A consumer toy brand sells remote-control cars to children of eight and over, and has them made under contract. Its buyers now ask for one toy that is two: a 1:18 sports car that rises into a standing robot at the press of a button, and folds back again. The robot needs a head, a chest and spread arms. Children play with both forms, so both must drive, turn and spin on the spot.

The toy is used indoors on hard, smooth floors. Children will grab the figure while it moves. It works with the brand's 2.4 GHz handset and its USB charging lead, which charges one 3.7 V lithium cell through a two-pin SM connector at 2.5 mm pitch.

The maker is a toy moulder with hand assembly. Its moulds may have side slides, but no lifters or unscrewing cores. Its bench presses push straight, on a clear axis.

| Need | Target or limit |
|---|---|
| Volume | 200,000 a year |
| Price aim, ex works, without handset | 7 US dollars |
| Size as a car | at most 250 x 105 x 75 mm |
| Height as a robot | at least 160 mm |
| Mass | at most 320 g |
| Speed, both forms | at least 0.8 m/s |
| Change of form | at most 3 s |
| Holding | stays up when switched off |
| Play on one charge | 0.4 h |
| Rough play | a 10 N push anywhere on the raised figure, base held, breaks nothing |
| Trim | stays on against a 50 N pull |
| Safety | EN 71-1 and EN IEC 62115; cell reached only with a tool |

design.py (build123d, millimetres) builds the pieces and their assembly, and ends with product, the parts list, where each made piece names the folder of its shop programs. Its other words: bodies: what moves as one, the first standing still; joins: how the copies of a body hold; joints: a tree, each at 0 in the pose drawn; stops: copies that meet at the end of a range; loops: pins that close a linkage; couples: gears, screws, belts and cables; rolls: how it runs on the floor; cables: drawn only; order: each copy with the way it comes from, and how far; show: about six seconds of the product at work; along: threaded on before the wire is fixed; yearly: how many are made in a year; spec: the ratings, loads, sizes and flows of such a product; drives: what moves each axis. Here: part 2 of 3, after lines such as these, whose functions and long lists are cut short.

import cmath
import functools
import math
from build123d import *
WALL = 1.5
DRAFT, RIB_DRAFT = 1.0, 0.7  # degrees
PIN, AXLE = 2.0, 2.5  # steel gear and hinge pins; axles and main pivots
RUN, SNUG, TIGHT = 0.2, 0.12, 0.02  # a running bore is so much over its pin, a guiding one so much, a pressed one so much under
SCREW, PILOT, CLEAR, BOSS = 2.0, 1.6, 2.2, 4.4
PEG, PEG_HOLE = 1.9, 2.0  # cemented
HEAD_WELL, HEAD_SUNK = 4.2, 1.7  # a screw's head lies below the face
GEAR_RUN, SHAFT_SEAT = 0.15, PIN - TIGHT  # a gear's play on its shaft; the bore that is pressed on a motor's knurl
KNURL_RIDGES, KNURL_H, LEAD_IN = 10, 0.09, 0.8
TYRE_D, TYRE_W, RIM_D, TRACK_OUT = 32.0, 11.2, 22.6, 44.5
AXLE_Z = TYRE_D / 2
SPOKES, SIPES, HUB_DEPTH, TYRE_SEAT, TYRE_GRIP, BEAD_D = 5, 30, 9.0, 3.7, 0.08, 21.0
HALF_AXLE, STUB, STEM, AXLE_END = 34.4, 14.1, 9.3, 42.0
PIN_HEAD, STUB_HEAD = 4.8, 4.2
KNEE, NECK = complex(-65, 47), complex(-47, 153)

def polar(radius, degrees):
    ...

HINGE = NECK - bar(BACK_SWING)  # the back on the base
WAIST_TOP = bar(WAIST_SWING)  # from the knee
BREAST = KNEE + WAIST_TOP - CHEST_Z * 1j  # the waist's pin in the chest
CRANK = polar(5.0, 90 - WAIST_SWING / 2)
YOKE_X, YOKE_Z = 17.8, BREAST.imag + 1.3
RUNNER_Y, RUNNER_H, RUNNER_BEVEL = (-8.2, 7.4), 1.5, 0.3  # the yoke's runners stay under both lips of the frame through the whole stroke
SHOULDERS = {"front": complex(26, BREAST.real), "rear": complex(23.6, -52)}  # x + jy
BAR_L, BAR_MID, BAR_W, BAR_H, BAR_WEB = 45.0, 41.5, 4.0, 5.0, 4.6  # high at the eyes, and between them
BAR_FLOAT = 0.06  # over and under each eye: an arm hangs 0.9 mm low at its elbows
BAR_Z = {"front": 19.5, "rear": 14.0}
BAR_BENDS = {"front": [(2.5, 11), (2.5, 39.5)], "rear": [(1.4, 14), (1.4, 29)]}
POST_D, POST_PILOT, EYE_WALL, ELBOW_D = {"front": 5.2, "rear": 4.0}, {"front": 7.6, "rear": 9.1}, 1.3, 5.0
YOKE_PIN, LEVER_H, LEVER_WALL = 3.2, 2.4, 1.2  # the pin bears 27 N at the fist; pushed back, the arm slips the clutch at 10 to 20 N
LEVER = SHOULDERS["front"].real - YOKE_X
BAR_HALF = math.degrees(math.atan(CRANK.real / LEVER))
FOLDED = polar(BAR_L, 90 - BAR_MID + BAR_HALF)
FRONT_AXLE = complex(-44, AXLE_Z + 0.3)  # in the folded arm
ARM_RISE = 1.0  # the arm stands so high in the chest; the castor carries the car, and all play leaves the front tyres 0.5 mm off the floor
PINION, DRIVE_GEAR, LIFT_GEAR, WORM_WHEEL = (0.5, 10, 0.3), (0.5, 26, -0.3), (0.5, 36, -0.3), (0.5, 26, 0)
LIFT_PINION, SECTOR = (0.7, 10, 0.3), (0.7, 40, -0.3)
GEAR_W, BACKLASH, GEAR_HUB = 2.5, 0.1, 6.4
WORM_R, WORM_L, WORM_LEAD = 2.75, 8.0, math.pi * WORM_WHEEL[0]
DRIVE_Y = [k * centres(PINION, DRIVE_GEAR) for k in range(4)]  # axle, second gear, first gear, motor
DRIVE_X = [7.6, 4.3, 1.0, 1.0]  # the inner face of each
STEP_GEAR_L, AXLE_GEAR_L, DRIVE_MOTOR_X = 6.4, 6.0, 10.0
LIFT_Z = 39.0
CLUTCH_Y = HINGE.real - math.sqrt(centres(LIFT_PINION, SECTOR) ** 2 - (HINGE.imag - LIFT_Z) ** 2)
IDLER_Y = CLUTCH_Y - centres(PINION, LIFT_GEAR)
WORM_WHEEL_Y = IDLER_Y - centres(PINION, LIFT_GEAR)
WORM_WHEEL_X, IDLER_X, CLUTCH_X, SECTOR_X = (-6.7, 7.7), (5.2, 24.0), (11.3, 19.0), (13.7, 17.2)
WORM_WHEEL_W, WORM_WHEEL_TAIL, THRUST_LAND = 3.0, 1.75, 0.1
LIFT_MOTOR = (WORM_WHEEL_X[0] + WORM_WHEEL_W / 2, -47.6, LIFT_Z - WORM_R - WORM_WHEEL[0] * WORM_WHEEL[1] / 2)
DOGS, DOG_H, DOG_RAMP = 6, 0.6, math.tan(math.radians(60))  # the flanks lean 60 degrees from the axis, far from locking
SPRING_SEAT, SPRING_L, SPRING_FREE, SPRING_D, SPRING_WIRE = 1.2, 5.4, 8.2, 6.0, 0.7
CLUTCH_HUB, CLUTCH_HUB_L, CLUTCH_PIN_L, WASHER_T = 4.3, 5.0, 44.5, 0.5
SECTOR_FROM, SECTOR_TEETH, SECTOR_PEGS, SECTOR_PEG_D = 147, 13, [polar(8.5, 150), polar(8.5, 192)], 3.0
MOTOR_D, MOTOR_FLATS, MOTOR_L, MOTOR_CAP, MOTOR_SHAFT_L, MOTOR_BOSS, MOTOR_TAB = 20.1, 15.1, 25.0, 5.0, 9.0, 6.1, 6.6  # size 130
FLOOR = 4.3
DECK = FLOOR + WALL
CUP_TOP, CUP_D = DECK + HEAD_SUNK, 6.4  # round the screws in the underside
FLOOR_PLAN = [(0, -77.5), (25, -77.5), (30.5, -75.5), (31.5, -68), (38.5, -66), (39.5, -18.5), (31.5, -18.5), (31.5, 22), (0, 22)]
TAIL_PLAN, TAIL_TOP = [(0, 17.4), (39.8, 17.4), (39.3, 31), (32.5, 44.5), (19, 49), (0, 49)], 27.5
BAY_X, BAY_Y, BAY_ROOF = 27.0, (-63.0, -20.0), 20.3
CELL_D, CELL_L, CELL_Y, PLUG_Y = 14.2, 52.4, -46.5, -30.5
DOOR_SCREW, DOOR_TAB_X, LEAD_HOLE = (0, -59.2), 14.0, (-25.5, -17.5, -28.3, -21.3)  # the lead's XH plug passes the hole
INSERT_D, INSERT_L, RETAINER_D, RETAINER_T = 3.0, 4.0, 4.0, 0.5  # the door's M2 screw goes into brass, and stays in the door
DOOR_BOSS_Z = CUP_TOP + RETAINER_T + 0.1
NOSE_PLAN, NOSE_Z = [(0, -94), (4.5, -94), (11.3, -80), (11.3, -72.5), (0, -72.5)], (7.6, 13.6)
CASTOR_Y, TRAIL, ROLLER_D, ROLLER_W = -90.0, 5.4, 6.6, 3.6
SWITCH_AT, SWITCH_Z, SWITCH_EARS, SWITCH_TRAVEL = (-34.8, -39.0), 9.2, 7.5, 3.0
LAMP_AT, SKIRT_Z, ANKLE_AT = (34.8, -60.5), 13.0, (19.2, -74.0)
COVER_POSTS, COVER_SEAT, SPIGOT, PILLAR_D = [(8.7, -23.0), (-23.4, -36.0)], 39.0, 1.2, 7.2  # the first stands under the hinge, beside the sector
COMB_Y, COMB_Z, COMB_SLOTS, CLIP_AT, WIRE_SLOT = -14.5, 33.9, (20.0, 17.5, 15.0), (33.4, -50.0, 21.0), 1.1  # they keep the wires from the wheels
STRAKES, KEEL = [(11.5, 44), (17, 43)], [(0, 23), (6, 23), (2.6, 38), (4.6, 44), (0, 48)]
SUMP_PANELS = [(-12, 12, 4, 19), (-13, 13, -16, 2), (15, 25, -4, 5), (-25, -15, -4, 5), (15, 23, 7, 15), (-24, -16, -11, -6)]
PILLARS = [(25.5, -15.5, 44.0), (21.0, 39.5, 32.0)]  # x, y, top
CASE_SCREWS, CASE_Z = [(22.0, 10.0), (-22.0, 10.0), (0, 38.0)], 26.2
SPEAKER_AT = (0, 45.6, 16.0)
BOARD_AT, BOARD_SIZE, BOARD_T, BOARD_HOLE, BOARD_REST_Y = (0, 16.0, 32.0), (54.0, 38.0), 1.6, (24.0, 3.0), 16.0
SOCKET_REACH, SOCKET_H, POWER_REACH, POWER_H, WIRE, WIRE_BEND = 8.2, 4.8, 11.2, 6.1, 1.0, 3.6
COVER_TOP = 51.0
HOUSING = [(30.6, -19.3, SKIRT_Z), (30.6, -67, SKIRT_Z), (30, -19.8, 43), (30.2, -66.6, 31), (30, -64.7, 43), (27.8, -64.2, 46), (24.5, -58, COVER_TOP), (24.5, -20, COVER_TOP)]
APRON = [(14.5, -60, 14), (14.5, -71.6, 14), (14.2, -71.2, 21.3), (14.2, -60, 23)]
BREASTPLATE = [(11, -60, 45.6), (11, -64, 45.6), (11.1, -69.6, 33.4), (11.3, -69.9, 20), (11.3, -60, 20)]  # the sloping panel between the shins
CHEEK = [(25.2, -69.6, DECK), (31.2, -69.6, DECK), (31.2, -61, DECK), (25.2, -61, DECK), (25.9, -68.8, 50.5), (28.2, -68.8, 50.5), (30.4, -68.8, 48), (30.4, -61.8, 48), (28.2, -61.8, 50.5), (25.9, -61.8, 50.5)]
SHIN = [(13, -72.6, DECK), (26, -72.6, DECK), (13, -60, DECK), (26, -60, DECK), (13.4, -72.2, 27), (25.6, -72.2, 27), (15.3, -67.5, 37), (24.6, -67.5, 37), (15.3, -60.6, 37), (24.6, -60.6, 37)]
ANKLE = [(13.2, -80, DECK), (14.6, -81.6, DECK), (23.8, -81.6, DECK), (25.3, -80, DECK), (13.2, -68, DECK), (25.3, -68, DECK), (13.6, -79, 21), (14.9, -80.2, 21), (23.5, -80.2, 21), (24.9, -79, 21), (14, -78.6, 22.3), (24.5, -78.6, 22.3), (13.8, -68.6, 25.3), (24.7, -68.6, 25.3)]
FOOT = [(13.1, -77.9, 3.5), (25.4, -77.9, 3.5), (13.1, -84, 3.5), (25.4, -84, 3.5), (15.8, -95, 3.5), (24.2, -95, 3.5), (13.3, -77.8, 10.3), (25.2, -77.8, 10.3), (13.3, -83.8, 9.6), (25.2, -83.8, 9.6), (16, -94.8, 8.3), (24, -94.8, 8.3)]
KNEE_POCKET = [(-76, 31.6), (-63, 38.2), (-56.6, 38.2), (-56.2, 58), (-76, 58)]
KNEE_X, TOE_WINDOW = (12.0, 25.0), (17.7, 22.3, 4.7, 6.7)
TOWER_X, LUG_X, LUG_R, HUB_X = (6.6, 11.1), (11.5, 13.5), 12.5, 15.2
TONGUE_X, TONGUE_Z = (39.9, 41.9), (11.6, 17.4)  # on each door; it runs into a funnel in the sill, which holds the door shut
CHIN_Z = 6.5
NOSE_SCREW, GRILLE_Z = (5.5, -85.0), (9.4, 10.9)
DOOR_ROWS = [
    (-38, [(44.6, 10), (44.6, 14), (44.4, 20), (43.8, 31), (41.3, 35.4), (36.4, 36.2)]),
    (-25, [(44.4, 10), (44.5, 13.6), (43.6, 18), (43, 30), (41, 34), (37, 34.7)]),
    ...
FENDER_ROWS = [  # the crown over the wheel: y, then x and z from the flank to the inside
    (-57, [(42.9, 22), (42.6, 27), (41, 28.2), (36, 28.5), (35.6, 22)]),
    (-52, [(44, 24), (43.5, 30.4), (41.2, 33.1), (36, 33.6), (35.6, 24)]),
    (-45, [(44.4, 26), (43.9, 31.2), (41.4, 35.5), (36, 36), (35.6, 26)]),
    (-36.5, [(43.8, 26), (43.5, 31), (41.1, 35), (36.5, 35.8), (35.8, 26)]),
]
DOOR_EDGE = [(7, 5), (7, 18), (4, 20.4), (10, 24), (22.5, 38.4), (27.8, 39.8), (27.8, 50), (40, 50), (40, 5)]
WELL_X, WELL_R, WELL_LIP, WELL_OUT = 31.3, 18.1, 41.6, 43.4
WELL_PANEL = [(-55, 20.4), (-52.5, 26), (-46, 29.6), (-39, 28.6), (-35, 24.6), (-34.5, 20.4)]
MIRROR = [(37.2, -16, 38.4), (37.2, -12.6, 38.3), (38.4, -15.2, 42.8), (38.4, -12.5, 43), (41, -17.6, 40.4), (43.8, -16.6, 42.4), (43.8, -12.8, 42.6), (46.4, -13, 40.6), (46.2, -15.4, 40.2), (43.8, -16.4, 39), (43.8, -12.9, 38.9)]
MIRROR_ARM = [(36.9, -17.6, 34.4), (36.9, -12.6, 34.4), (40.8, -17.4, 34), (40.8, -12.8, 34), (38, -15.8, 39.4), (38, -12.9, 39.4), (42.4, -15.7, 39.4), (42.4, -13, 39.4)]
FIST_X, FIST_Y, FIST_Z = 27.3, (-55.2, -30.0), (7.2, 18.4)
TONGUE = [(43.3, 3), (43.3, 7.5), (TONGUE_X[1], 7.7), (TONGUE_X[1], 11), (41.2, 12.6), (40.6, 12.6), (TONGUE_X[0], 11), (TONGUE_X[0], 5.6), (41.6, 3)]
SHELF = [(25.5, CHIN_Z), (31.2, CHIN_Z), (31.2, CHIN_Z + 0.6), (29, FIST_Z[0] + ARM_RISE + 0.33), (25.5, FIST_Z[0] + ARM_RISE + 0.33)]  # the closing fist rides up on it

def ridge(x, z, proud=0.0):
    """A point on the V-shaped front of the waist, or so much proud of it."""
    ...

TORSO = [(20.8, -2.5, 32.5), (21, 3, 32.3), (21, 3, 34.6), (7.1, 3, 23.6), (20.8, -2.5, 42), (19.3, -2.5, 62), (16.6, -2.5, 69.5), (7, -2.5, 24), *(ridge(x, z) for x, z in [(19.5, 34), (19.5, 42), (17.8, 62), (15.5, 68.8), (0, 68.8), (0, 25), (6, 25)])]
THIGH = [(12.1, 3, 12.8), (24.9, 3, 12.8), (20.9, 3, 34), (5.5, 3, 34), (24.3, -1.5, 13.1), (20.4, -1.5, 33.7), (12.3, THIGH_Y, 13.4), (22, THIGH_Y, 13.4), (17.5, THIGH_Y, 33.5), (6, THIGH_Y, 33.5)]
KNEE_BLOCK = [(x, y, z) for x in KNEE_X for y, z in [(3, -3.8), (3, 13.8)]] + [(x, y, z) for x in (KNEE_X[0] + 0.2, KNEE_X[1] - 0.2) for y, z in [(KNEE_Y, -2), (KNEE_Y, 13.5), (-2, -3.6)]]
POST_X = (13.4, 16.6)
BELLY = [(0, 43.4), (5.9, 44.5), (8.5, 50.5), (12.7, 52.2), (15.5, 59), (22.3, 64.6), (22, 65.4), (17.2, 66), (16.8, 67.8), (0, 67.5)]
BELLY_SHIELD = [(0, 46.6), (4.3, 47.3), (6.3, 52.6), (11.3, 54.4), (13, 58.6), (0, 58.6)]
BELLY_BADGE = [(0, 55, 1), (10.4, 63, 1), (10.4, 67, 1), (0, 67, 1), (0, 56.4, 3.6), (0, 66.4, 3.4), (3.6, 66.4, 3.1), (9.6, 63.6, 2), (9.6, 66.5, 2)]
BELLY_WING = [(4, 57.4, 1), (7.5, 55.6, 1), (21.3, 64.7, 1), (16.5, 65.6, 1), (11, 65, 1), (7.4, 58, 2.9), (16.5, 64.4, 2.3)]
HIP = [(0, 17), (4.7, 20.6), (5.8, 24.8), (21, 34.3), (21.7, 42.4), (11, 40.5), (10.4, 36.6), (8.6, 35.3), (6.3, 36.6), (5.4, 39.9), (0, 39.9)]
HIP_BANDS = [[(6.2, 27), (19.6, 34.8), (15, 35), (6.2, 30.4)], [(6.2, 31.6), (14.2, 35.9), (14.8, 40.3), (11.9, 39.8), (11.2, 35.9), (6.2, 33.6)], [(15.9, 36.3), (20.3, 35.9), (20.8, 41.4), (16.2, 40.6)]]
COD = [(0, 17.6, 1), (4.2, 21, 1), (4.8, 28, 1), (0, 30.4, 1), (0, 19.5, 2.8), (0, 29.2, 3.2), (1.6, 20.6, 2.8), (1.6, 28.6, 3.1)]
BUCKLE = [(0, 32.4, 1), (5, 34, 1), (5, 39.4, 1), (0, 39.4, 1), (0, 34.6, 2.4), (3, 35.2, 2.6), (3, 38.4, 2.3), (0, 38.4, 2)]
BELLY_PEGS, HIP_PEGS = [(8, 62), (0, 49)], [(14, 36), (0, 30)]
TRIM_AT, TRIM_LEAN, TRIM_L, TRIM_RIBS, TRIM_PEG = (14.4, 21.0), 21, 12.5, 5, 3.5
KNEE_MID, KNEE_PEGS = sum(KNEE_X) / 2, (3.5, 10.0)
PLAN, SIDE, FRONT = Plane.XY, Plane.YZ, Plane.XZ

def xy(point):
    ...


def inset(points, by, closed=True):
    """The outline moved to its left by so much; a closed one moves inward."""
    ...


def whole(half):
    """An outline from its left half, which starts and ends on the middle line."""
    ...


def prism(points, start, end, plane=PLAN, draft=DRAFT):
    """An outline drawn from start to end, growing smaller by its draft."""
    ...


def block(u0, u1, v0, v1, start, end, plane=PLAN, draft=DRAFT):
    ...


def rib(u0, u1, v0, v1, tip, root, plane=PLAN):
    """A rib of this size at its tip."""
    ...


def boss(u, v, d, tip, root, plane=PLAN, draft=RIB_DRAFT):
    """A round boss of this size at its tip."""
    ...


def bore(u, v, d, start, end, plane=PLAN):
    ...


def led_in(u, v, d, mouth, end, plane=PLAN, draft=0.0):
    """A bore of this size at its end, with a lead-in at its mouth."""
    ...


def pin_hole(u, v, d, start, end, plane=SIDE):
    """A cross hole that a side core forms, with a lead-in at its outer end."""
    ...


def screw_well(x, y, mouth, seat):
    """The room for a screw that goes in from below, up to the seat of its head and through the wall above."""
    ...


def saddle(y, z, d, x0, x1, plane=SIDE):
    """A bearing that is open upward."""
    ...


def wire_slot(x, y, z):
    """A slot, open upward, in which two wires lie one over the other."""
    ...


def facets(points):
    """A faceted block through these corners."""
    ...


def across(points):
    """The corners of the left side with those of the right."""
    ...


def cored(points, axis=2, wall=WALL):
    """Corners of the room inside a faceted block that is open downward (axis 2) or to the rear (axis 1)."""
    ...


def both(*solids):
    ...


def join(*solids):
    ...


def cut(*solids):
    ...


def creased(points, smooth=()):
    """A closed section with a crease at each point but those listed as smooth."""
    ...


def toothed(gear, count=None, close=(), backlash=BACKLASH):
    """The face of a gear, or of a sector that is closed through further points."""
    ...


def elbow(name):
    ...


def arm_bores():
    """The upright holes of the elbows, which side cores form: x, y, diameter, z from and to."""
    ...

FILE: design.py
def make_left_arm():
    def section(y, points, wall=1.4):
        return creased([(x, y, z) for x, z in points + inset(points, wall, closed=False)[::-1]])
    y, z = xy(FRONT_AXLE)

    def well(wall, out):
        r, x = WELL_R - wall, WELL_X + wall
        profile = creased([(x, y, z), (x, y, z + r - 2.8), (x + 0.8, y, z + r - 1), (x + 3, y, z + r - 0.1), (out, y, z + r + 0.05), (out, y, z)], (2,))
        return Solid.revolve(Face(profile), 360, Axis((0, y, z), (1, 0, 0)))
    fist_room = block(FIST_Y[0] + 1.4, FIST_Y[1] - 1.7, FIST_Z[0] + 1.7, FIST_Z[1] - 1.4, WELL_X + 2, FIST_X + 2.1, SIDE, 2)
    behind = Solid.make_loft([creased([(x, at, h) for x, h in [*inset(points[:4], 0.7, closed=False), (30, points[3][1]), (30, points[0][1])]]) for at, points in DOOR_ROWS])
    with BuildPart() as arm:
        add(Solid.make_loft([section(*row) for row in DOOR_ROWS]))
        cut(prism(DOOR_EDGE, 32, 46, SIDE), prism([(-60, 0), (-60, 22), (y + 12, 22), (y + 15.5, 0)], 30, 50, SIDE, 0))
        join(Solid.make_loft([creased([(x, at + 0.04 * (x - 40), h) for x, h in points]) for at, points in FENDER_ROWS]))
        join(well(0, WELL_OUT).cut(block(-70, -20, -5, FIST_Z[0], 48, 28, SIDE, -DRAFT), block(-70, y - 5, -5, 40, WELL_LIP, 50, SIDE, 0), block(-29.2, -20, 18.2, 24.2, 40, 28, SIDE, -DRAFT)))
        join(block(FIST_Y[0], FIST_Y[1] - 0.3, FIST_Z[0] + 0.3, FIST_Z[1], WELL_X + 0.8, FIST_X + 0.8, SIDE, 2))  # the fist
        join(prism(WELL_PANEL, WELL_X + 0.2, WELL_X - 0.6, SIDE, 30))
        cut(well(1.2, 50), fist_room)
        for k in range(4):  # fingers and the ribs of the forearm
            join(block(FIST_Y[0] - 0.9, FIST_Y[0] + 6, 8 + 2.6 * k, 9.8 + 2.6 * k, WELL_X + 0.3, FIST_X, SIDE, 1.5) - fist_room)
            join(block(y + 5, FIST_Y[1] - 1.5, 8.4 + 2.6 * k, 9.8 + 2.6 * k, FIST_X + 1, FIST_X, SIDE, 0))
        join(boss(y, z, 5.2, TRACK_OUT - HUB_DEPTH - 0.3, FIST_X + 1, SIDE) - block(y - 4, y + 4, FIST_Z[1] - 0.3, z + 4, WELL_X + 0.2, FIST_X, SIDE, -DRAFT))
        cut(led_in(y, z, AXLE + SNUG, FIST_X + 0.8, TRACK_OUT - HUB_DEPTH, SIDE, RIB_DRAFT))
        join(prism(TONGUE, 8, 20, draft=0) & block(2, 13, TONGUE_Z[0], TONGUE_Z[1], 39, 44, SIDE, -0.55))
        join(block(y - WELL_R - 0.9, y - WELL_R + 1.1, 12.5, 16.5, WELL_LIP - 0.1, WELL_LIP - 3, SIDE))  # the tab on the wing's front edge
        join(rib(-15.8, -14.6, 26, 33, 39.6, 45, SIDE) & behind)  # the rib under the mirror
        join(facets(MIRROR), facets(MIRROR_ARM))
        for name, low in BAR_Z.items():  # forks for the bars
            x, at = xy(elbow(name))
            for z0 in (low - ARM_RISE - 1.7, low - ARM_RISE + BAR_H + 0.1):
                outline = [(45, at + 3.2), *(xy(elbow(name) + polar(2.7, a)) for a in range(100, 261, 20)), (45, at - 3.2)]
                join(prism(outline, z0 - 1, z0 + 3, draft=0) & rib(at - 9, at + 9, z0 + 0.1, z0 + 1.5, x - 3, 45, SIDE) & behind)
        cut(*(pin_hole(*hole, PLAN) for hole in arm_bores()))
    return arm.part


def make_right_arm():
    with BuildPart() as arm:
        add(mirror(make_left_arm(), Plane.YZ, mode=Mode.PRIVATE))
    return arm.part


# ---------------------------------------------------------------- the figure
def waist_bores():
    return [(0, 0, AXLE + RUN, KNEE_X[0] - 0.3, KNEE_X[1] + 0.3), *((*xy(at), PIN - TIGHT, POST_X[0] - 0.3, POST_X[1] + 0.3) for at in (WAIST_TOP, WAIST_TOP + CRANK))]


def trim_pegs():
    return [xy(complex(*TRIM_AT) + polar(way * TRIM_PEG, 90 + TRIM_LEAN)) for way in (-1, 1)]


def make_waist():
    with BuildPart() as waist:
        join(facets(across(TORSO)), *both(facets(THIGH), facets(KNEE_BLOCK)))
        join(block(-12.6, 12.6, 15, 27, -3, -1.5, FRONT, 0))  # web between the thighs
        join(*both(facets([ridge(x, z, h) for x, z, h in [(7, 37, -0.5), (9.8, 37, -0.5), (10.4, 42.4, -0.5), (6.2, 42.4, -0.5), (7.8, 38.4, 1.6), (9, 38.4, 1.6), (9.4, 41.4, 1.8), (7.2, 41.4, 1.8)]])))  # belt rolls
        join(*both(facets([ridge(x, z, h) for x, z, h in [(8, 44, -0.5), (18, 44.5, -0.5), (17.2, 57, -0.5), (13.6, 51, -0.5), (11, 46, 1.2), (15.6, 46.5, 1.2), (15.4, 50.5, 1.2)]])))  # flanks
        for k in range(3):  # ribs of the thighs
            x, z = 23 - 0.95 * k, 15 + 5 * k
            join(*both(facets([(x + 1.9, 3, z - 0.2), (x + 1.3, 3, z + 3.6), (x - 1.4, 3, z - 0.2), (x + 0.9, -4, z + 0.3), (x + 0.3, -4, z + 3.1), (x - 1, -5.9, z + 0.4), (x - 1.5, -5.9, z + 3), (x - 1.9, 3, z + 3.6)])))
        chest_room = cored(across(TORSO), 1)
        cut(facets(chest_room + [(1.015 * x, 5, 47 + 1.015 * (z - 47)) for x, y, z in chest_room if y > -3]), *both(facets(cored(THIGH, 1)), facets(cored(KNEE_BLOCK, 1))))
        post = [(-11.6, 68), (-11.8, 77), *(xy(WAIST_TOP + polar(3.1, a)) for a in (150, 120)), *(xy(WAIST_TOP + CRANK + polar(2.3, a)) for a in (115, 80, 45, 10, -25, -55)), xy(WAIST_TOP + polar(3.1, -50)), (-2.6, 69), (-2.6, 68)]
        join(*both(prism(post, 12, 18, SIDE, 0) & prism([(POST_X[0] - 0.2, -13), (POST_X[1] - 0.3, -13), (POST_X[1], 7), (POST_X[0] + 0.1, 7)], 60, 95, draft=0)))
        join(block(-14.5, 14.5, 73, 76.8, 10, 11.7, FRONT, 0), *both(facets([(x, y, z) for y, inner, top in ((-11.7, 11, 73.2), (-2.7, 10.8, 72.6)) for x in (inner, 14.5) for z in (68.4, top)])))
        cut(*both(*(pin_hole(*hole) for hole in waist_bores())))
        pegs = [*BELLY_PEGS, *HIP_PEGS, *trim_pegs(), *((KNEE_MID, z) for z in KNEE_PEGS)]
        cut(*(bore(side * x, z, PEG_HOLE, 1, 16, FRONT) for x, z in pegs for side in ((1, -1) if x else (1,))))
    return waist.part


def layer(outline, low, high):
    """Both halves of a plate that lies on the waist's ridge."""
    return both(Solid.extrude(Face(Wire.make_polygon([ridge(x, z, low) for x, z in outline])), (0, low - high, 0)))


def relief(corners):
    return both(facets([ridge(*corner) for corner in corners]))


def pegs(places):
    return [bore(side * x, z, PEG, -ridge(x, z, -2)[1], -ridge(x, z, 0.6)[1], FRONT) for x, z in places for side in ((1, -1) if x else (1,))]


def make_belly_plate():
    with BuildPart() as plate:
        join(*layer(BELLY, 0, 1.3))
        join(*layer(BELLY_SHIELD, 1, 2.2))
        join(*relief(BELLY_WING))
        join(*relief(BELLY_BADGE))
        join(*pegs(BELLY_PEGS))
    return plate.part


def make_hip_plate():
    with BuildPart() as plate:
        join(*layer(HIP, 0, 1.3))
        for band in HIP_BANDS:
            join(*layer(band, 1, 1.9))
        join(*relief(COD), *relief(BUCKLE))
        join(*pegs(HIP_PEGS))
    return plate.part


def make_knee_plate():
    with BuildPart() as plate:
        add(facets(across([(6.3, 0, 13.1), (6.1, 0, -2.4), (6.2, -1.3, 13), (6, -1.3, -2.3), (0, -3.9, 12.9), (0, -3.3, -1.6)])))
        join(facets(across([(5.2, -0.5, -2.2), (5.2, -0.5, 3), (4.8, -3, -1.4), (4.8, -3, 1.8), (4.4, -3.9, -0.4), (4.4, -3.9, 0.9)])))  # kneecap
        cut(*both(*(Solid.extrude(Face(Wire.make_polygon([(0, -3.4, z), (6.5, -0.9, z), (6.5, -0.9, z + 0.7), (0, -3.4, z + 0.7)])), (0, -2, 0)) for z in (4, 8.4))))
        join(*(bore(0, z, PEG, -2, 0.5, FRONT) for z in KNEE_PEGS))
    return plate.part


def make_thigh_trim():
    pitch = TRIM_L / TRIM_RIBS
    with BuildPart() as trim:
        with BuildSketch():
            with BuildLine():
                for k in range(TRIM_RIBS):
                    y = k * pitch - TRIM_L / 2
                    ThreePointArc((3.3, y), (3.75, y + pitch / 2), (3.3, y + pitch))
                Polyline((3.3, TRIM_L / 2), (0, TRIM_L / 2), (0, -TRIM_L / 2), (3.3, -TRIM_L / 2))
            make_face()
        revolve(axis=Axis.Y)
        split(bisect_by=Plane.XY.offset(0.8))
        with Locations((0, -TRIM_PEG, -1.2), (0, TRIM_PEG, -1.2)):
            Cylinder(PEG / 2, 2.2, align=(Align.CENTER, Align.CENTER, Align.MIN))
    return trim.part


def cover_bores():
    """The cross holes of the knees, which side cores form."""
    return [(*xy(KNEE), AXLE - TIGHT, KNEE_X[1], 30.8), (*xy(HINGE), AXLE + SNUG, TOWER_X[0] - 0.3, TOWER_X[1] + 0.3)]


def toe_recesses():
    return both(block(*TOE_WINDOW, 93.5, 96, FRONT, 0))


def lift_ribs():
    """Bearings of the lift's pins, half in the chassis and half in its cover: x from and to, y from and to."""
    return [(8, 9.8, WORM_WHEEL_Y - 2.6, WORM_WHEEL_Y + 2.6), (-9.95, -8.65, WORM_WHEEL_Y - 2.6, WORM_WHEEL_Y + 2.6), (-19, -16.4, IDLER_Y - 3, CLUTCH_Y + 3),
            (IDLER_X[1] + 0.3, 27.2, IDLER_Y - 3, IDLER_Y + 3), (8.8, CLUTCH_X[0] - 0.15, CLUTCH_Y - 3, CLUTCH_Y + 3)]


def make_chassis_cover():
    def pocket(wall):
        return prism(inset(KNEE_POCKET, -wall), 5, 30, SIDE, 0) & block(KNEE_X[0] - 0.4 - wall, KNEE_X[1] + 0.3 + wall, -90, -50, 30 - wall, 62, draft=-RIB_DRAFT)
    housing = facets(across(HOUSING))
    with BuildPart() as cover:
        join(housing, facets(across(APRON)), facets(across(BREASTPLATE)), *both(facets(CHEEK), facets(SHIN), facets(ANKLE), facets(FOOT)))
        join(*both(block(25, 30.4, -75.4, -68, DECK, 8.8)))  # the plinth beside each foot
        join(*both(facets([(16.4, -80.6, 9), (22, -80.6, 9), (16.4, -82.3, 9), (22, -82.3, 9), (15.8 + 0.8, -79.6, 20), (21.8, -79.6, 20), (16.8, -81, 19.6), (21.6, -81, 19.6)])))  # instep
        join(*both(facets([(x, y, z) for z, y, out in ((22, -72.9, 0), (28, -72.8, 0.1), (28.8, -71, 0.1), (22, -71, 0)) for x in (14 + out, 24.7 - out)]), facets([(19.4, -70.6, 27.5), (24.1, -70.6, 27.5), (19.4, -71.8, 27.5), (24.1, -71.8, 27.5), (19.5, -71.7, 30), (24, -71.7, 30), (20, -68.6, 35.4), (23.6, -68.6, 35.4), (20, -67.8, 35), (23.6, -67.8, 35)])))
        cut(*both(pocket(0)))
        room = facets([(x, y + 3 * (y > -25), z) for x, y, z in cored(across(HOUSING))]).fuse(facets(cored(across(APRON))), facets(across([(x - WALL, y + WALL, z - 1) for x, y, z in BREASTPLATE])), *both(facets(cored(SHIN)), facets(cored(ANKLE)), facets([(x, y, min(z, 41)) for x, y, z in cored(CHEEK)])))
        cut(room.cut(*both(pocket(WALL))), *both(facets([(x, -76 if y > -80 else max(y, 0.03 * z - 92.4), z) for x, y, z in cored(FOOT, wall=1.3)])))
        cut(block(-29.3, 29.3, -65.7, -55, DECK - 1, SKIRT_Z + 1.5), block(-31.5, 31.5, -61.5, -55, DECK - 1, SKIRT_Z))  # clear of the battery bay
        cut(block(-13.5, 13.5, -71.8, -55, DECK - 1, APRON[0][2]))
        cut(*toe_recesses())
        join(*both(boss(*ANKLE_AT, BOSS, CUP_TOP, 25) & facets(cored(ANKLE, wall=0.7))))
        cut(*both(led_in(*ANKLE_AT, PILOT, CUP_TOP, CUP_TOP + 5.5)))
        cut(block(-33, 33, -29, -15, SKIRT_Z - 1, 27))  # the lamps' and the switch's wires come in under it
        inside = facets(cored(across(HOUSING), wall=0.7)).cut(*both(pocket(0.7)))
        join(*(rib(x0 - (x0 < -9) * (x1 > -9), x1 + (x0 > 7) * (x1 < 10) + 1.2 * (x1 > 27), y0, y1, LIFT_Z + PIN / 2 + 0.15, 52) & inside for x0, x1, y0, y1 in lift_ribs()))
        cut(bore(CLUTCH_Y, LIFT_Z, AXLE + SNUG, -20, 12, SIDE))
        x, _, z = LIFT_MOTOR
        join(*(rib(x - 4, x + 4, y, y + 1.5, z + MOTOR_FLATS / 2 + 0.05, 50) for y in (-39, -28)), rib(IDLER_X[0] - 1.8, IDLER_X[0] - 0.3, IDLER_Y - 3, IDLER_Y + 3, LIFT_Z + 1.3, 50))
        stiffeners = [(8.3, 10.8, WORM_WHEEL_Y + 2), (IDLER_X[0] - 2.2, IDLER_X[0] - 0.4, IDLER_Y - 2.5)]  # under the tongue that carries the hinge and its stop
        join(*both(*(rib(x0, x1, y0, -20, LIFT_Z + 3.6, 50) for x0, x1, y0 in stiffeners)), rib(-10.9, 10.9, -21.3, -18.5, LIFT_Z + 3.3, 50))
        join(*(boss(x, y, BOSS, COVER_SEAT, 52) & inside for x, y in COVER_POSTS))  # their ends sit in the chassis's posts
        cut(*(led_in(x, y, PILOT, COVER_SEAT, COVER_SEAT + 5.5) for x, y in COVER_POSTS))
        join(block(-11, 11, -21, -18, COVER_TOP - WALL, COVER_TOP, draft=0))  # the stop of the back
        cut(*both(block(TOWER_X[1] + 0.15, SECTOR_X[1] + 0.6, -40.5, -15, 48, 52, draft=0)))  # slots for the back's lugs
        eye = [(HINGE.real - 4.5, 50), (HINGE.real + 4, 50), *(xy(HINGE + polar(2.9, a)) for a in range(15, 166, 25))]
        join(*both(prism(eye, 6, 13, SIDE, 0) & block(*TOWER_X, -35, -15, 49, 60, draft=RIB_DRAFT)))
        cut(*both(*(pin_hole(*hole) for hole in cover_bores())))
    return cover.part


# ---------------------------------------------------------------- chassis and drives
def drive_ribs():
    """Bearings of the wheel drive on the left side, half in the chassis and half in the gear case: x from and to, y from and to."""
    axle, second, first, motor = DRIVE_Y
    return [(DRIVE_X[2] + STEP_GEAR_L + 0.3, DRIVE_MOTOR_X - 0.2, first - 2.4, motor + 6), (DRIVE_X[1] + STEP_GEAR_L + 0.3, 13.5, second - 2.8, second + 2.8),
            (DRIVE_X[0] + AXLE_GEAR_L + 0.3, 16, axle - 3, axle + 3), (29.4, 31.2, -9.3, 16.4)]

def make_chassis():
    axle, second, first, motor = DRIVE_Y
    y0, y1 = BAY_Y
    with BuildPart() as chassis:
        add(prism(whole(TAIL_PLAN), FLOOR, TAIL_TOP, draft=-1.5))
        cut(prism(inset(whole(TAIL_PLAN), WALL), DECK, TAIL_TOP + 1, draft=-1.5), block(-31.6, 31.6, 10, 20, DECK, TAIL_TOP + 1, draft=-DRAFT))
        cut(*(block(x - 0.9, x + 0.9, 47, 52, 10, TAIL_TOP + 1, draft=-DRAFT) for x in (-6, 0, 6)))  # sound slots
        join(prism(whole(FLOOR_PLAN), FLOOR, DECK, draft=0))
        join(*both(*(block(x - 0.6, x + 0.6, 23, end, FLOOR + 0.5, FLOOR - 1) for x, end in STRAKES)), prism(whole(KEEL), FLOOR + 0.5, FLOOR - 0.5))  # the diffuser
        join(*(block(*panel, FLOOR + 0.5, FLOOR - 0.4) for panel in SUMP_PANELS))
        # battery bay
        join(block(-BAY_X - WALL, BAY_X + WALL, y0 - WALL, y1 + WALL, FLOOR, BAY_ROOF + 1.4, draft=RIB_DRAFT))
        cut(block(-BAY_X, BAY_X, y0, y1, FLOOR - 0.1, BAY_ROOF, draft=RIB_DRAFT))
        join(*both(*(rib(14, 15.5, y, y + 2.5, DECK, BAY_ROOF + 0.5) for y in (CELL_Y - CELL_D / 2 - 2.8, CELL_Y + CELL_D / 2 + 0.3))))
        join(*both(rib(CELL_L / 2 + 0.3, BAY_X + 0.5, CELL_Y - 6.1, CELL_Y - 4.6, DECK, BAY_ROOF + 0.5), rib(11.2, 12.7, PLUG_Y - 0.7, PLUG_Y + 0.7, DECK, BAY_ROOF + 0.5)))
        join(*both(rib(3.5, 5, PLUG_Y - 6, PLUG_Y + 6, DECK, BAY_ROOF + 0.5) - block(2.5, 5.5, PLUG_Y - 4.2, PLUG_Y + 4.2, DECK - 0.1, 12.1, draft=RIB_DRAFT)))
        join(boss(*DOOR_SCREW, 2 * INSERT_D, DOOR_BOSS_Z, BAY_ROOF + 0.5), rib(-2, 2, y0 - 0.3, DOOR_SCREW[1] - 1.5, DOOR_BOSS_Z + 0.5, BAY_ROOF + 0.5))
        cut(led_in(*DOOR_SCREW, INSERT_D - TIGHT, DOOR_BOSS_Z, DOOR_BOSS_Z + INSERT_L), boss(*DOOR_SCREW, 2.3, BAY_ROOF - 3, DOOR_BOSS_Z + 1), block(*LEAD_HOLE, BAY_ROOF - 1, BAY_ROOF + 2, draft=0))
        cut(*both(block(DOOR_TAB_X - 3.3, DOOR_TAB_X + 3.3, y1 - 1, y1 + 1.7, FLOOR - 0.1, DECK + 1.9, draft=DRAFT)))
        # castor nose
        join(prism(whole(NOSE_PLAN), NOSE_Z[0], NOSE_Z[1]), block(-11.6, 11.6, -77.3, -64, DECK - 0.8, NOSE_Z[1]))
        join(prism([(-77.5, FLOOR), (-77.6, NOSE_Z[0] + 0.5), (-72, NOSE_Z[0] + 0.5), (-72, FLOOR)], -11.35, 11.35, SIDE, 0))
        cut(*both(prism([(0.8, -85.7), (6.7, -85.7), (9, -81), (0.8, -81)], NOSE_Z[1] + 0.1, NOSE_Z[0] + WALL), block(0.8, 9.6, -79.5, -76.5, NOSE_Z[1] + 0.1, NOSE_Z[0] + WALL), block(0.8, 9.8, -75, -65.5, NOSE_Z[1] + 0.1, DECK)))
        cut(bore(0, CASTOR_Y, 5.6, NOSE_Z[1] - 1.8, NOSE_Z[1] + 1), led_in(0, CASTOR_Y, AXLE + 0.15, NOSE_Z[1] - 1.8, NOSE_Z[0] - 0.1, draft=RIB_DRAFT))
        # wheel drive
        top = AXLE_Z + AXLE / 2 + 0.1
        join(*both(*(rib(*r, top, DECK - 0.5) for r in drive_ribs())), rib(-30, 30, -9.3, -7.8, top, DECK - 0.5))
        join(rib(-0.75, 0.75, first - 3, first + 3, AXLE_Z - 1.3, DECK - 0.5), *both(rib(DRIVE_X[1] - 1.8, DRIVE_X[1] - 0.3, second - 3, second + 1.4, AXLE_Z - 1.3, DECK - 0.5), rib(DRIVE_X[0] - 1.75, DRIVE_X[0] - 0.25, axle - 3, axle + 1.4, top, DECK - 0.5)))
        join(rib(0.5 - DRIVE_X[0], DRIVE_X[0] - 0.5, axle - 0.75, axle + 0.75, top - 0.3, DECK - 0.5))  # it takes a knock on a wheel
        join(*both(*(rib(25.5, 29.5, motor + s * (MOTOR_FLATS / 2 + 0.95) - 0.75, motor + s * (MOTOR_FLATS / 2 + 0.95) + 0.75, top + 1, DECK - 0.5) for s in (-1, 1))))
        join(*both(rib(DRIVE_MOTOR_X + MOTOR_L + 0.2, DRIVE_MOTOR_X + MOTOR_L + 1.7, motor - 6.4, motor - 3.6, top + 1, DECK - 0.5)))
        cut(*both(saddle(axle, AXLE_Z, AXLE + RUN, 13.7, 33), saddle(second, AXLE_Z, PIN + 0.05, 10, 12.65), saddle(first, AXLE_Z, PIN + 0.05, 7, 8.9), saddle(motor, AXLE_Z, MOTOR_BOSS + 0.1, 7, 11)))
        join(*(boss(x, y, BOSS, CASE_Z, DECK - 0.5) for x, y in CASE_SCREWS))
        cut(*(led_in(x, y, PILOT, CASE_Z, CASE_Z - 5.5) for x, y in CASE_SCREWS))
        # lift drive
        roof, (x, y, z) = BAY_ROOF + 1, LIFT_MOTOR
        join(*(rib(*r, LIFT_Z + PIN / 2 + 0.1, roof) for r in lift_ribs()))
        webs = [(5.8, 27, LIFT_Z - 10), (5.8, 9.4, LIFT_Z - 2.5)]
        join(*(rib(x0, x1, CLUTCH_Y - 0.75, CLUTCH_Y + 0.75, tip, roof) for x0, x1, tip in webs), rib(25.8, 27, IDLER_Y, CLUTCH_Y, LIFT_Z - 10, roof))
        inner, _, _, rear = lift_ribs()[-1]
        join(rib(inner, inner + WALL, rear - 0.5, COVER_POSTS[0][1], LIFT_Z + PIN / 2 + 0.1, roof))  # it ties the clutch's bearing to the post under the hinge
        join(rib(x - 7, x + 7, y - 1.7, y - 0.2, z, roof), rib(x - 3, x + 3, y + MOTOR_L + 0.15, y + MOTOR_L + 1.65, z - 3.6, roof), rib(x + MOTOR_D / 2 + 0.2, x + MOTOR_D / 2 + 1.7, y + 15, y + 20, z + 2, roof))
        join(*(block(x - 5, x + 5, y + s, y + s + 1.5, roof, z - MOTOR_FLATS / 2, draft=0) for s in (3, 17)))
        cut(saddle(x, z, MOTOR_BOSS + 0.1, -y - 1, -y + 3, FRONT), saddle(WORM_WHEEL_Y, LIFT_Z, PIN + 0.05, -12, 11), saddle(IDLER_Y, LIFT_Z, PIN + 0.05, -18, 26.2), saddle(CLUTCH_Y, LIFT_Z, AXLE + SNUG, -18, 12))
        # switch, lamps, and the screws of the cover and the body
        x, y = SWITCH_AT
        join(*(boss(x, y + s * SWITCH_EARS, BOSS, SWITCH_Z, DECK - 0.5) for s in (-1, 1)))
        cut(*(led_in(x, y + s * SWITCH_EARS, PILOT, SWITCH_Z, FLOOR - 1) for s in (-1, 1)), block(x - 2.5, x + 2.5, y - 2.6 - SWITCH_TRAVEL / 2, y + 2.6 + SWITCH_TRAVEL / 2, FLOOR - 1, DECK + 1, draft=0))
        join(*both(boss(*LAMP_AT, 6, DECK + 2.6, DECK - 0.5), boss(*ANKLE_AT, CUP_D, CUP_TOP, DECK - 0.5)))
        cut(*both(boss(*LAMP_AT, 3.15, FLOOR - 0.1, DECK + 2.7), screw_well(*ANKLE_AT, FLOOR, FLOOR + HEAD_SUNK)))
        for x, y, z in PILLARS:
            join(*both(boss(x, y, PILLAR_D, z, DECK - 0.5)))
            cut(*both(screw_well(x, y, FLOOR, z - WALL)))
        x, y = COVER_POSTS[1]
        join(*(boss(*at, PILLAR_D, COVER_SEAT + SPIGOT, roof) for at in COVER_POSTS), rib(x + 2, -18, y - 2.5, y + 2.5, COVER_SEAT - 2, roof))
        cut(*(screw_well(*at, BAY_ROOF, COVER_SEAT - WALL).fuse(led_in(*at, BOSS + SNUG, COVER_SEAT + SPIGOT, COVER_SEAT)) for at in COVER_POSTS))
        # wire combs and clips, and the speaker's ribs
        x, y, z = CLIP_AT
        join(*both(rib(x - 2, x + 2, y - 0.75, y + 0.75, z + 2.5, DECK - 0.5)))
        join(*(rib(*sorted((side * 22.6, side * (last - 2))), COMB_Y - 0.6, COMB_Y + 0.6, COMB_Z + 3, DECK - 0.5) for side, last in ((1, COMB_SLOTS[0]), (-1, COMB_SLOTS[-1]))))
        cut(*both(wire_slot(x, y, z)), wire_slot(COMB_SLOTS[0], COMB_Y, COMB_Z), *(wire_slot(-at, COMB_Y, COMB_Z) for at in COMB_SLOTS))
        _, y, z = SPEAKER_AT
        join(*both(rib(8.4, 11.8, y + 0.2, y + 1.6, z + 5, DECK - 0.5), rib(10.3, 11.8, y - 2.7, y + 1, z + 5, DECK - 0.5), rib(8.6, 11.8, y - 2.7, y - 1.25, z + 5, DECK - 0.5)))
    return chassis.part


def make_gear_case():
    top, low = CASE_Z + WALL, AXLE_Z + AXLE / 2 + 0.15
    x, y, z = BOARD_AT
    with BuildPart() as case:
        with BuildSketch(Plane.XY.offset(CASE_Z)):
            Polygon(*whole([(0, -9.5), (31.4, -9.5), (31.4, 16.6), (29, 19), (29, 34), (5, 34), (3, 41), (0, 41)]), align=None)
        extrude(amount=WALL, dir=(0, 0, 1))
        join(*both(*(rib(*r, low, CASE_Z + 0.5) for r in drive_ribs())), rib(-30, 30, -9.3, -7.8, low, CASE_Z + 0.5))
        cut(*both(bore(DRIVE_Y[3], AXLE_Z, MOTOR_BOSS + 0.1, 7, 11, SIDE)))
        join(*both(boss(BOARD_HOLE[0], y + BOARD_HOLE[1], BOSS, z, top - 0.5)))
        cut(*both(led_in(BOARD_HOLE[0], y + BOARD_HOLE[1], PILOT, z, CASE_Z - 1)), *(bore(a, b, CLEAR, CASE_Z - 1, top + 1) for a, b in CASE_SCREWS))
        join(*both(*(boss(BOARD_HOLE[0], y + way * BOARD_REST_Y, 2.4, z, top - 0.5) for way in (-1, 1))))  # rests under the board
    return case.part


def make_battery_door():
    y0, y1 = BAY_Y
    with BuildPart() as door:
        with BuildSketch(Plane.XY.offset(FLOOR)):
            with Locations((0, (y0 + y1) / 2)):
                RectangleRounded(2 * BAY_X - 0.6, y1 - y0 - 0.6, 1)
        extrude(amount=WALL)
        join(*both(block(DOOR_TAB_X - 3, DOOR_TAB_X + 3, y1 - 2.5, y1 - 0.3, DECK - 0.5, DECK + 1.4, draft=0), block(DOOR_TAB_X - 3, DOOR_TAB_X + 3, y1 - 1, y1 + 3, DECK + 0.1, DECK + 1.4, draft=0)))
        join(boss(*DOOR_SCREW, CUP_D, DOOR_BOSS_Z, DECK - 0.5))
        cut(screw_well(*DOOR_SCREW, FLOOR, FLOOR + HEAD_SUNK), bore(*DOOR_SCREW, RETAINER_D + RUN, CUP_TOP, DOOR_BOSS_Z + 1))
        cut(*(block(-8, 8, y0 + s, y0 + s + 1, FLOOR - 1, FLOOR + 0.4, draft=0) for s in (8, 10.5, 13)))  # grip
    return door.part


def make_slider():
    with BuildPart() as slider:
        add(block(-2.25, 2.25, -2.4, 2.4, DECK + 0.2, FLOOR - 1.1, draft=0))
        join(block(-3.3, 3.3, -3.4, 3.4, DECK + 0.15, SWITCH_Z - 0.3, draft=0))
        cut(block(-1.22, 1.22, -1.22, 1.22, SWITCH_Z - 3.1, SWITCH_Z, draft=0))
        cut(*(block(-3, 3, y - 0.2, y + 0.2, FLOOR - 2, FLOOR - 0.85, draft=0) for y in (-1.5, -0.5, 0.5, 1.5)))
    return slider.part


def fork_bores():
    return [(TRAIL, ROLLER_D / 2, PIN - TIGHT, ROLLER_W / 2, 4.1)]


def make_castor_fork():
    z = ROLLER_D / 2
    with BuildPart() as fork:
        add(prism(whole([(0, -3.6), (2.6, -3.6), (3.8, -2.4), (3.8, TRAIL + 1.4), (3, TRAIL + 2.4), (0, TRAIL + 2.4)]), 1, 6))
        join(boss(0, 0, 5, NOSE_Z[0] - 0.05, 5.5))
        cut(block(-ROLLER_W / 2 - 0.2, ROLLER_W / 2 + 0.2, TRAIL - z - 0.1, 12, 0.5, 8, draft=-RIB_DRAFT))
        cut(led_in(0, 0, AXLE - TIGHT, NOSE_Z[0] - 0.05, 2.2), *both(*(pin_hole(*hole) for hole in fork_bores())))
    return fork.part


def make_roller():
    with BuildPart() as roller:
        Cylinder(ROLLER_D / 2, ROLLER_W)
        fillet(roller.edges().filter_by(GeomType.CIRCLE), 0.9)
        Hole((PIN + GEAR_RUN) / 2)
    return roller.part


def make_rim():
    r = RIM_D / 2
    with BuildPart() as rim:
        with BuildSketch(Plane.XZ):  # barrel with its lip; z = 0 is the outer face
            Polygon((r + 0.6, 0), (r - 0.6, 0), (r - 1.5, -1), (r - 1.3, -TYRE_W), (r - 0.4, -TYRE_W), (r - 0.15, 0.5 - TYRE_W), (r, -TYRE_SEAT), (r, -1.2), (r + 0.6, -1.2), align=None)
        revolve(axis=Axis.Z)
        join(boss(0, 0, 5.2, -HUB_DEPTH, -0.6, draft=DRAFT))
        with BuildSketch(Plane.XY.offset(-0.9)):  # five forked spokes
            with PolarLocations(0, SPOKES):
                Polygon((1.5, -1.3), (5, -1.1), (r - 1, -3.2), (r - 0.8, -2), (6.2, 0), (r - 0.8, 2), (r - 1, 3.2), (5, 1.1), (1.5, 1.3), align=None)
        extrude(amount=2, dir=(0, 0, -1))
        join(boss(0, 0, 3, 0, -0.7, draft=25))
        cut(led_in(0, 0, AXLE - TIGHT, -HUB_DEPTH, AXLE_END - TRACK_OUT + 0.3))
    return rim.part


def make_tyre():
    r, seat = TYRE_D / 2, (RIM_D - TYRE_GRIP) / 2
    with BuildPart() as tyre:
        with BuildSketch(Plane.XZ) as section:
            Polygon((RIM_D / 2 + 0.65, 0), (RIM_D / 2 + 0.65, -1.25), (seat, -1.25), (seat, -TYRE_SEAT), (BEAD_D / 2, -TYRE_W), (r, -TYRE_W), (r, 0), align=None)  # the bead stretches over the rim
            fillet(section.vertices().group_by(Axis.X)[-1], 1.6)
            Polygon((seat + 1.3, -TYRE_W), (r - 1.9, -TYRE_W), (r - 2.1, -2.4), (seat + 1.6, -2.4), align=None, mode=Mode.SUBTRACT)  # hollow from the inner side
            with Locations(*((r, -TYRE_W / 2 + s) for s in (-2.2, 0, 2.2))):
                Rectangle(0.8, 0.6, mode=Mode.SUBTRACT)
        revolve(axis=Axis.Z)
        for z, start in ((-1.2, 0), (1.2 - TYRE_W, 180 / SIPES)):
            with Locations((0, 0, z)), PolarLocations(r, SIPES, start):
                Box(1.1, 0.7, 4.6, mode=Mode.SUBTRACT)
    return tyre.part


def make_motor_pinion():
    with BuildPart() as pinion:
        extrude(toothed(PINION), 4)
        cut(led_in(0, 0, SHAFT_SEAT, 4, -1))
    return pinion.part


def make_step_gear():
    with BuildPart() as gear:
        extrude(toothed(DRIVE_GEAR), GEAR_W)
        extrude(toothed(PINION), STEP_GEAR_L)
        cut(led_in(0, 0, PIN + GEAR_RUN, 0, STEP_GEAR_L + 1))
    return gear.part


def make_axle_gear():
    with BuildPart() as gear:
        extrude(toothed(DRIVE_GEAR), GEAR_W + 0.3)
        join(boss(0, 0, 5.4, AXLE_GEAR_L, 1))
        cut(led_in(0, 0, AXLE - TIGHT, AXLE_GEAR_L, -1))
    return gear.part


def make_worm():
    """One start, right hand, module 0.5, lead angle 5 degrees; it runs on a straight-toothed wheel, and holds the figure without power."""
    module = WORM_WHEEL[0]
    root, tip, slope = WORM_R - 1.25 * module, WORM_R + module, math.tan(math.radians(20))
    half = lambda r: WORM_LEAD / 4 + (r - WORM_R) * slope
    groove = Face(Wire.make_polygon([(r, 0, s * half(r)) for r, s in ((root, -1), (tip + 0.1, -1), (tip + 0.1, 1), (root, 1))]))
    turn = Solid.sweep(groove, Wire([Edge.make_helix(WORM_LEAD, WORM_LEAD, WORM_R)]), is_frenet=True)
    with BuildPart() as worm:
        with BuildSketch(Plane.XZ):
            Polygon((0, 0), (root - 0.1, 0), (tip, 1.2), (tip, WORM_L - 1.2), (root - 0.1, WORM_L), (0, WORM_L), align=None)
        revolve(axis=Axis.Z)
        for k in range(-1, math.ceil(WORM_L / WORM_LEAD) + 1):
            cut(turn.translate((0, 0, k * WORM_LEAD)))
        cut(bore(0, 0, SHAFT_SEAT, -1, WORM_L + 1))
    return worm.part


def long_gear(gear, width, length, pinion_w, tail=0.0, backlash=BACKLASH):
    with BuildPart() as part:
        extrude(toothed(gear, backlash=backlash), width)
        join(boss(0, 0, GEAR_HUB, length - pinion_w, 1, draft=DRAFT), *([boss(0, 0, 7, THRUST_LAND - tail, 1), bore(0, 0, 3.8, -tail, 1)] if tail else []))
        extrude(toothed(PINION).translate((0, 0, length - pinion_w - 0.3)), pinion_w + 0.3)
        cut(led_in(0, 0, PIN + GEAR_RUN, -tail, length / 2, draft=0.6), boss(0, 0, PIN + GEAR_RUN, length / 2, length + 0.1, draft=0.6))
    return part.part


def make_worm_wheel():
    return long_gear(WORM_WHEEL, WORM_WHEEL_W, WORM_WHEEL_X[1] - WORM_WHEEL_X[0], 4.2, WORM_WHEEL_TAIL, 2.4 * BACKLASH)


def make_lift_gear():
    return long_gear(LIFT_GEAR, GEAR_W, IDLER_X[1] - IDLER_X[0], 5.0)


def dogs(face, way, start):
    """The clutch's ramped teeth, which ride over each other at the ends of the stroke."""
    flank = [(complex(r, (DOG_H / 2 - z) * DOG_RAMP) * polar(1, 90 / DOGS), face + way * z) for z in (-0.2, DOG_H) for r in (2.9, 4.9 - z / 5)]
    tooth = facets([(p.real, side * p.imag, z) for p, z in flank for side in (-1, 1)])
    return [tooth.rotate(Axis.Z, start + k * 360 / DOGS) for k in range(DOGS)]


def make_clutch_pinion():
    length = CLUTCH_X[1] - CLUTCH_X[0]
    with BuildPart() as pinion:
        extrude(toothed(LIFT_PINION), length - 1)
        join(bore(0, 0, 10.4, length - 1.4, length), *dogs(length, 1, 0))
        cut(led_in(0, 0, AXLE - TIGHT, length, -1))
    return pinion.part


def make_clutch_gear():
    with BuildPart() as gear:
        extrude(toothed(LIFT_GEAR), GEAR_W)
        join(*dogs(0, -1, 180 / DOGS))
        cut(bore(0, 0, SPRING_D + 0.6, GEAR_W - SPRING_SEAT, GEAR_W + 1))
        join(boss(0, 0, CLUTCH_HUB, CLUTCH_HUB_L, 1))  # it guides the sliding gear and the spring
        cut(led_in(0, 0, AXLE + GEAR_RUN, CLUTCH_HUB_L, -1))
    return gear.part


def make_clutch_spring():
    """The coil's envelope at its fitted length"""
    with BuildPart() as spring:
        Cylinder(SPRING_D / 2, SPRING_L, align=(Align.CENTER, Align.CENTER, Align.MIN))
        Cylinder(SPRING_D / 2 - SPRING_WIRE, SPRING_L, align=(Align.CENTER, Align.CENTER, Align.MIN), mode=Mode.SUBTRACT)
    return spring.part


def make_sector():
    last = (SECTOR_TEETH - 1) * 360 / SECTOR[1]
    with BuildPart() as sector:
        hub = [xy(polar(3.2, a)) for a in range(int(last) + 40, 290, 22)]
        extrude(toothed(SECTOR, SECTOR_TEETH, [xy(polar(12.6, last + 5)), *hub, xy(polar(9, -22)), xy(polar(12.9, -9))]), SECTOR_X[1] - SECTOR_X[0], dir=(0, 0, 1))
        with BuildSketch():  # two pegs with crush ribs are pressed into the back's lug
            with Locations(*(xy(at * polar(1, -SECTOR_FROM)) for at in SECTOR_PEGS)):
                Circle(SECTOR_PEG_D / 2 + 2 * TIGHT)
                with PolarLocations(SECTOR_PEG_D / 2 + 0.3, KNURL_RIDGES):
                    Circle(0.4, mode=Mode.SUBTRACT)
        extrude(amount=SECTOR_X[0] - LUG_X[0] - 0.1, dir=(0, 0, -1))
        cut(led_in(0, 0, AXLE - TIGHT, SECTOR_X[1] - SECTOR_X[0], -1))
    return sector.part


def axle_profile():
    """The knurls of the axles and the stem are rolled on afterwards and not drawn"""
    r = AXLE / 2
    return [(0, HALF_AXLE), (r - 0.3, HALF_AXLE), (r, HALF_AXLE - 0.3), (r, 0.3), (r - 0.3, 0), (0, 0)]


def headed_profile(length, head=PIN_HEAD):
    r = AXLE / 2
    return [(0, 1.2), (head / 2 - 0.4, 1.2), (head / 2, 0.8), (head / 2, 0), (r, 0), (r, 0.3 - length), (r - 0.3, -length), (0, -length)]


def steel_pin(profile):
    with BuildPart() as pin:
        with BuildSketch(Plane.XZ):
            Polygon(*profile, align=None)
        revolve(axis=Axis.Z)
    return pin.part


def make_half_axle():
    return steel_pin(axle_profile())


def make_stub_axle():
    return steel_pin(headed_profile(STUB, STUB_HEAD))


def make_clutch_pin():
    return steel_pin(headed_profile(CLUTCH_PIN_L))


def make_castor_stem():
    return steel_pin(headed_profile(STEM))


# ---------------------------------------------------------------- inside the chest, and the board in the base
def frame_bores():
    return [(*xy(BREAST), PIN + RUN, 20.5, 22.95)]


def make_shoulder_frame():
    y, z = xy(BREAST)
    with BuildPart() as frame:
        add(prism(whole([(0, -88.4), (8, -88), (15.6, -79.6), (22.7, -75.4), (22.7, -73), (17, -73), (17, -77), (14.6, -78.6), (0, -78.6)]), CHIN_Z, CHIN_Z + 2.4, draft=0))
        join(*both(boss(*NOSE_SCREW, BOSS, GRILLE_Z[0] - 0.05, CHIN_Z + 1)))
        rail = block(17, 22.7, -75.4, -56.4, CHIN_Z, YOKE_Z - 0.1)
        join(*both(rail, block(20.7, 22.6, -75.2, -56.6, YOKE_Z - 0.5, YOKE_Z + 2.9)))
        post, top = xy(SHOULDERS["rear"]), BAR_Z["rear"] - BAR_FLOAT  # it is screwed to the rear posts, and carries their bars
        join(*both(boss(*post, CUP_D, top, CHIN_Z), block(20.4, 22.7, -57, post[1], CHIN_Z, YOKE_Z - 0.1)))
        join(*both(prism(SHELF, -post[1] - 2, -post[1] + 2, FRONT, 0) & block(24, 32, post[1] - 1.8, post[1] + 1.8, CHIN_Z, YOKE_Z), block(25.5, FIST_X - 0.1, post[1] - 1.4, post[1] + 1.4, CHIN_Z + 1, YOKE_Z, draft=0.55)))  # the shut fist's seat
        cut(*both(screw_well(*post, CHIN_Z, top - WALL)))
        for y0, y1 in ((-72, -67.8), (-62.6, -58.4)):  # lips over the yoke, each above its window
            cut(*both(block(19.4, 20.8, y0 - 0.3, y1 + 0.3, CHIN_Z - 0.1, YOKE_Z + 1.6, draft=0.55)))
            join(*both(block(19.65, 21.2, y0, y1, YOKE_Z + 1.6, YOKE_Z + 2.9, draft=0)))
        cut(*both(bore(*NOSE_SCREW, CLEAR, 0, 12), saddle(y, z, PIN + RUN, 16, 20.6), block(16, 19.8, y + CRANK.real - 1.4, y + CRANK.real + 1.4, YOKE_Z + 0.1, CHIN_Z - 0.1, draft=-RIB_DRAFT), *(pin_hole(*hole) for hole in frame_bores())))
    return frame.part


def make_yoke():
    """Drawn about its pins, on the face that slides."""
    slot = BREAST.imag + abs(CRANK) + PIN / 2 + 0.2 - YOKE_Z
    top = BAR_Z["front"] + (BAR_H - LEVER_H) / 2 - 0.3 - YOKE_Z  # just under the lever
    front, rear = RUNNER_Y
    with BuildPart() as yoke:
        cheek = prism([(-7, 0), (-6.9, 3.8), (-2.8, top), (2.8, top), (4.4, RUNNER_H), (4.4, 0)], 15, 21, SIDE, 0) & block(YOKE_X - 0.9, YOKE_X + 1.72, -9, 9, 0, 8, draft=0.55)
        runner = [(front, 0), (rear - LEAD_IN, 0), (rear, RUNNER_BEVEL), (rear, RUNNER_H - RUNNER_BEVEL), (rear - LEAD_IN, RUNNER_H), (front, RUNNER_H)]
        join(*both(cheek, prism(runner, YOKE_X, 20.45, SIDE, 0), boss(YOKE_X, 0, YOKE_PIN - 0.04, top + LEVER_H - 0.2, top - 0.8, draft=0.55)))
        join(block(-YOKE_X, YOKE_X, -6.8, -4.3, 2.2, 3.7, draft=0))
        cut(prism([(-1.1, -1), (1.1, -1), (1.03, slot), (-1.03, slot)], -19.7, 19.7, SIDE, 0))
    return yoke.part


def arm_bar(name):
    """A bar about its shoulder, as it lies in the car; turned over it serves the other arm."""
    way = [(0, 0), *BAR_BENDS[name], xy(FOLDED)]
    left, right = (inset(way, side * BAR_W / 2, closed=False) for side in (1, -1))
    if name == "front":  # it widens toward the shoulder
        left[0], right[0] = (inset(way, side * 0.8 * BAR_W, closed=False)[0] for side in (1, -1))
    with BuildPart() as part:
        for side in (1, -1):
            z = side * BAR_H / 2
            join(prism(left + right[::-1], 0, side * BAR_WEB / 2, draft=3), boss(0, 0, POST_D[name] + 2 * EYE_WALL, z, 0, draft=2), boss(*xy(FOLDED), ELBOW_D - 0.2, z, 0, draft=2))
        if name == "front":  # the lever that the yoke turns
            along, reach = polar(1, 180 + BAR_HALF), math.hypot(LEVER, CRANK.real)
            with BuildSketch():
                with Locations(Location(xy(along * (reach + 0.1) / 2), 180 + BAR_HALF)):
                    SlotCenterToCenter(reach + 0.1, YOKE_PIN + SNUG + 2 * LEVER_WALL)
                with Locations(Location(xy(along * (LEVER + reach) / 2), 180 + BAR_HALF)):
                    SlotCenterToCenter(reach - LEVER + 0.2, YOKE_PIN + SNUG, mode=Mode.SUBTRACT)
            extrude(amount=LEVER_H / 2, both=True, taper=DRAFT)
        cut(bore(0, 0, POST_D[name] + SNUG, -3, 3), bore(*xy(FOLDED), PIN + SNUG, -3, 3))
    return part.part


def make_front_bar():
    return arm_bar("front")


def make_rear_bar():
    return arm_bar("rear")


def make_board():
    with BuildPart() as board:
        with BuildSketch():
            Rectangle(*BOARD_SIZE)
            with Locations(BOARD_HOLE, (-BOARD_HOLE[0], BOARD_HOLE[1])):
                Circle(CLEAR / 2, mode=Mode.SUBTRACT)
        extrude(amount=BOARD_T)
    return board.part


# ---------------------------------------------------------------- bought parts
UP, DOWN = (Align.CENTER, Align.CENTER, Align.MIN), (Align.CENTER, Align.CENTER, Align.MAX)


def make_motor():
    with BuildPart() as motor:
        for d, top, length in ((MOTOR_D, 0, MOTOR_L - MOTOR_CAP), (MOTOR_D - 1, MOTOR_CAP - MOTOR_L, MOTOR_CAP)):
            with BuildSketch(Plane.XY.offset(top)):
                Circle(d / 2)
                Rectangle(d + 1, MOTOR_FLATS + d - MOTOR_D, mode=Mode.INTERSECT)
            extrude(amount=-length)
        fillet(motor.faces().sort_by(Axis.Z)[-1].edges(), 0.9)
        Cylinder(MOTOR_BOSS / 2, 1.6, align=UP)
        Cylinder(PIN / 2 + 0.02, 5.2, mode=Mode.SUBTRACT)
        with Locations((0, 0, -MOTOR_L)):
            Cylinder(MOTOR_BOSS / 2, 1.5, align=DOWN)
            with Locations((-MOTOR_TAB, 0), (MOTOR_TAB, 0)):
                Box(0.4, 2, 3, align=DOWN)
    return motor.part


def make_motor_shaft():
    with BuildPart() as shaft:
        add(make_pin(PIN, MOTOR_SHAFT_L + 2.5, (MOTOR_SHAFT_L - 1, MOTOR_SHAFT_L + 2.1)).translate((0, 0, -2.5)))
    return shaft.part


def make_cell():
    with BuildPart() as cell:  # 14500 in its sleeve, with the protection board at one end
        Cylinder(CELL_D / 2, CELL_L)
        fillet(cell.edges().filter_by(GeomType.CIRCLE), 1)
    return cell.part


def make_battery_plug():
    with BuildPart() as plug:  # JST SM, two pins at 2.5 mm, plugged together
        Box(22, 8, 5, align=UP)
        with Locations((0, 0, 5)):
            Box(14, 3, 1.2, align=UP)
    return plug.part


def make_socket():
    with BuildPart() as socket:  # JST PH, two pins at 2 mm, side entry, with its plug
        with Locations((0, -2.45, 0)):
            Box(5.9, 7.6, SOCKET_H, align=UP)
        with Locations((0, 1 - SOCKET_REACH, 0.6)):
            Box(5.8, 2, SOCKET_H - 1.2, align=UP)
    return socket.part


def make_power_socket():
    with BuildPart() as socket:  # JST XH, two pins at 2.5 mm, side entry, with its plug
        with Locations((0, -3.45, 0)):
            Box(7.4, 11.5, POWER_H, align=UP)
        with Locations((0, 1 - POWER_REACH, 0.9)):
            Box(7.3, 2, POWER_H - 1.8, align=UP)
    return socket.part
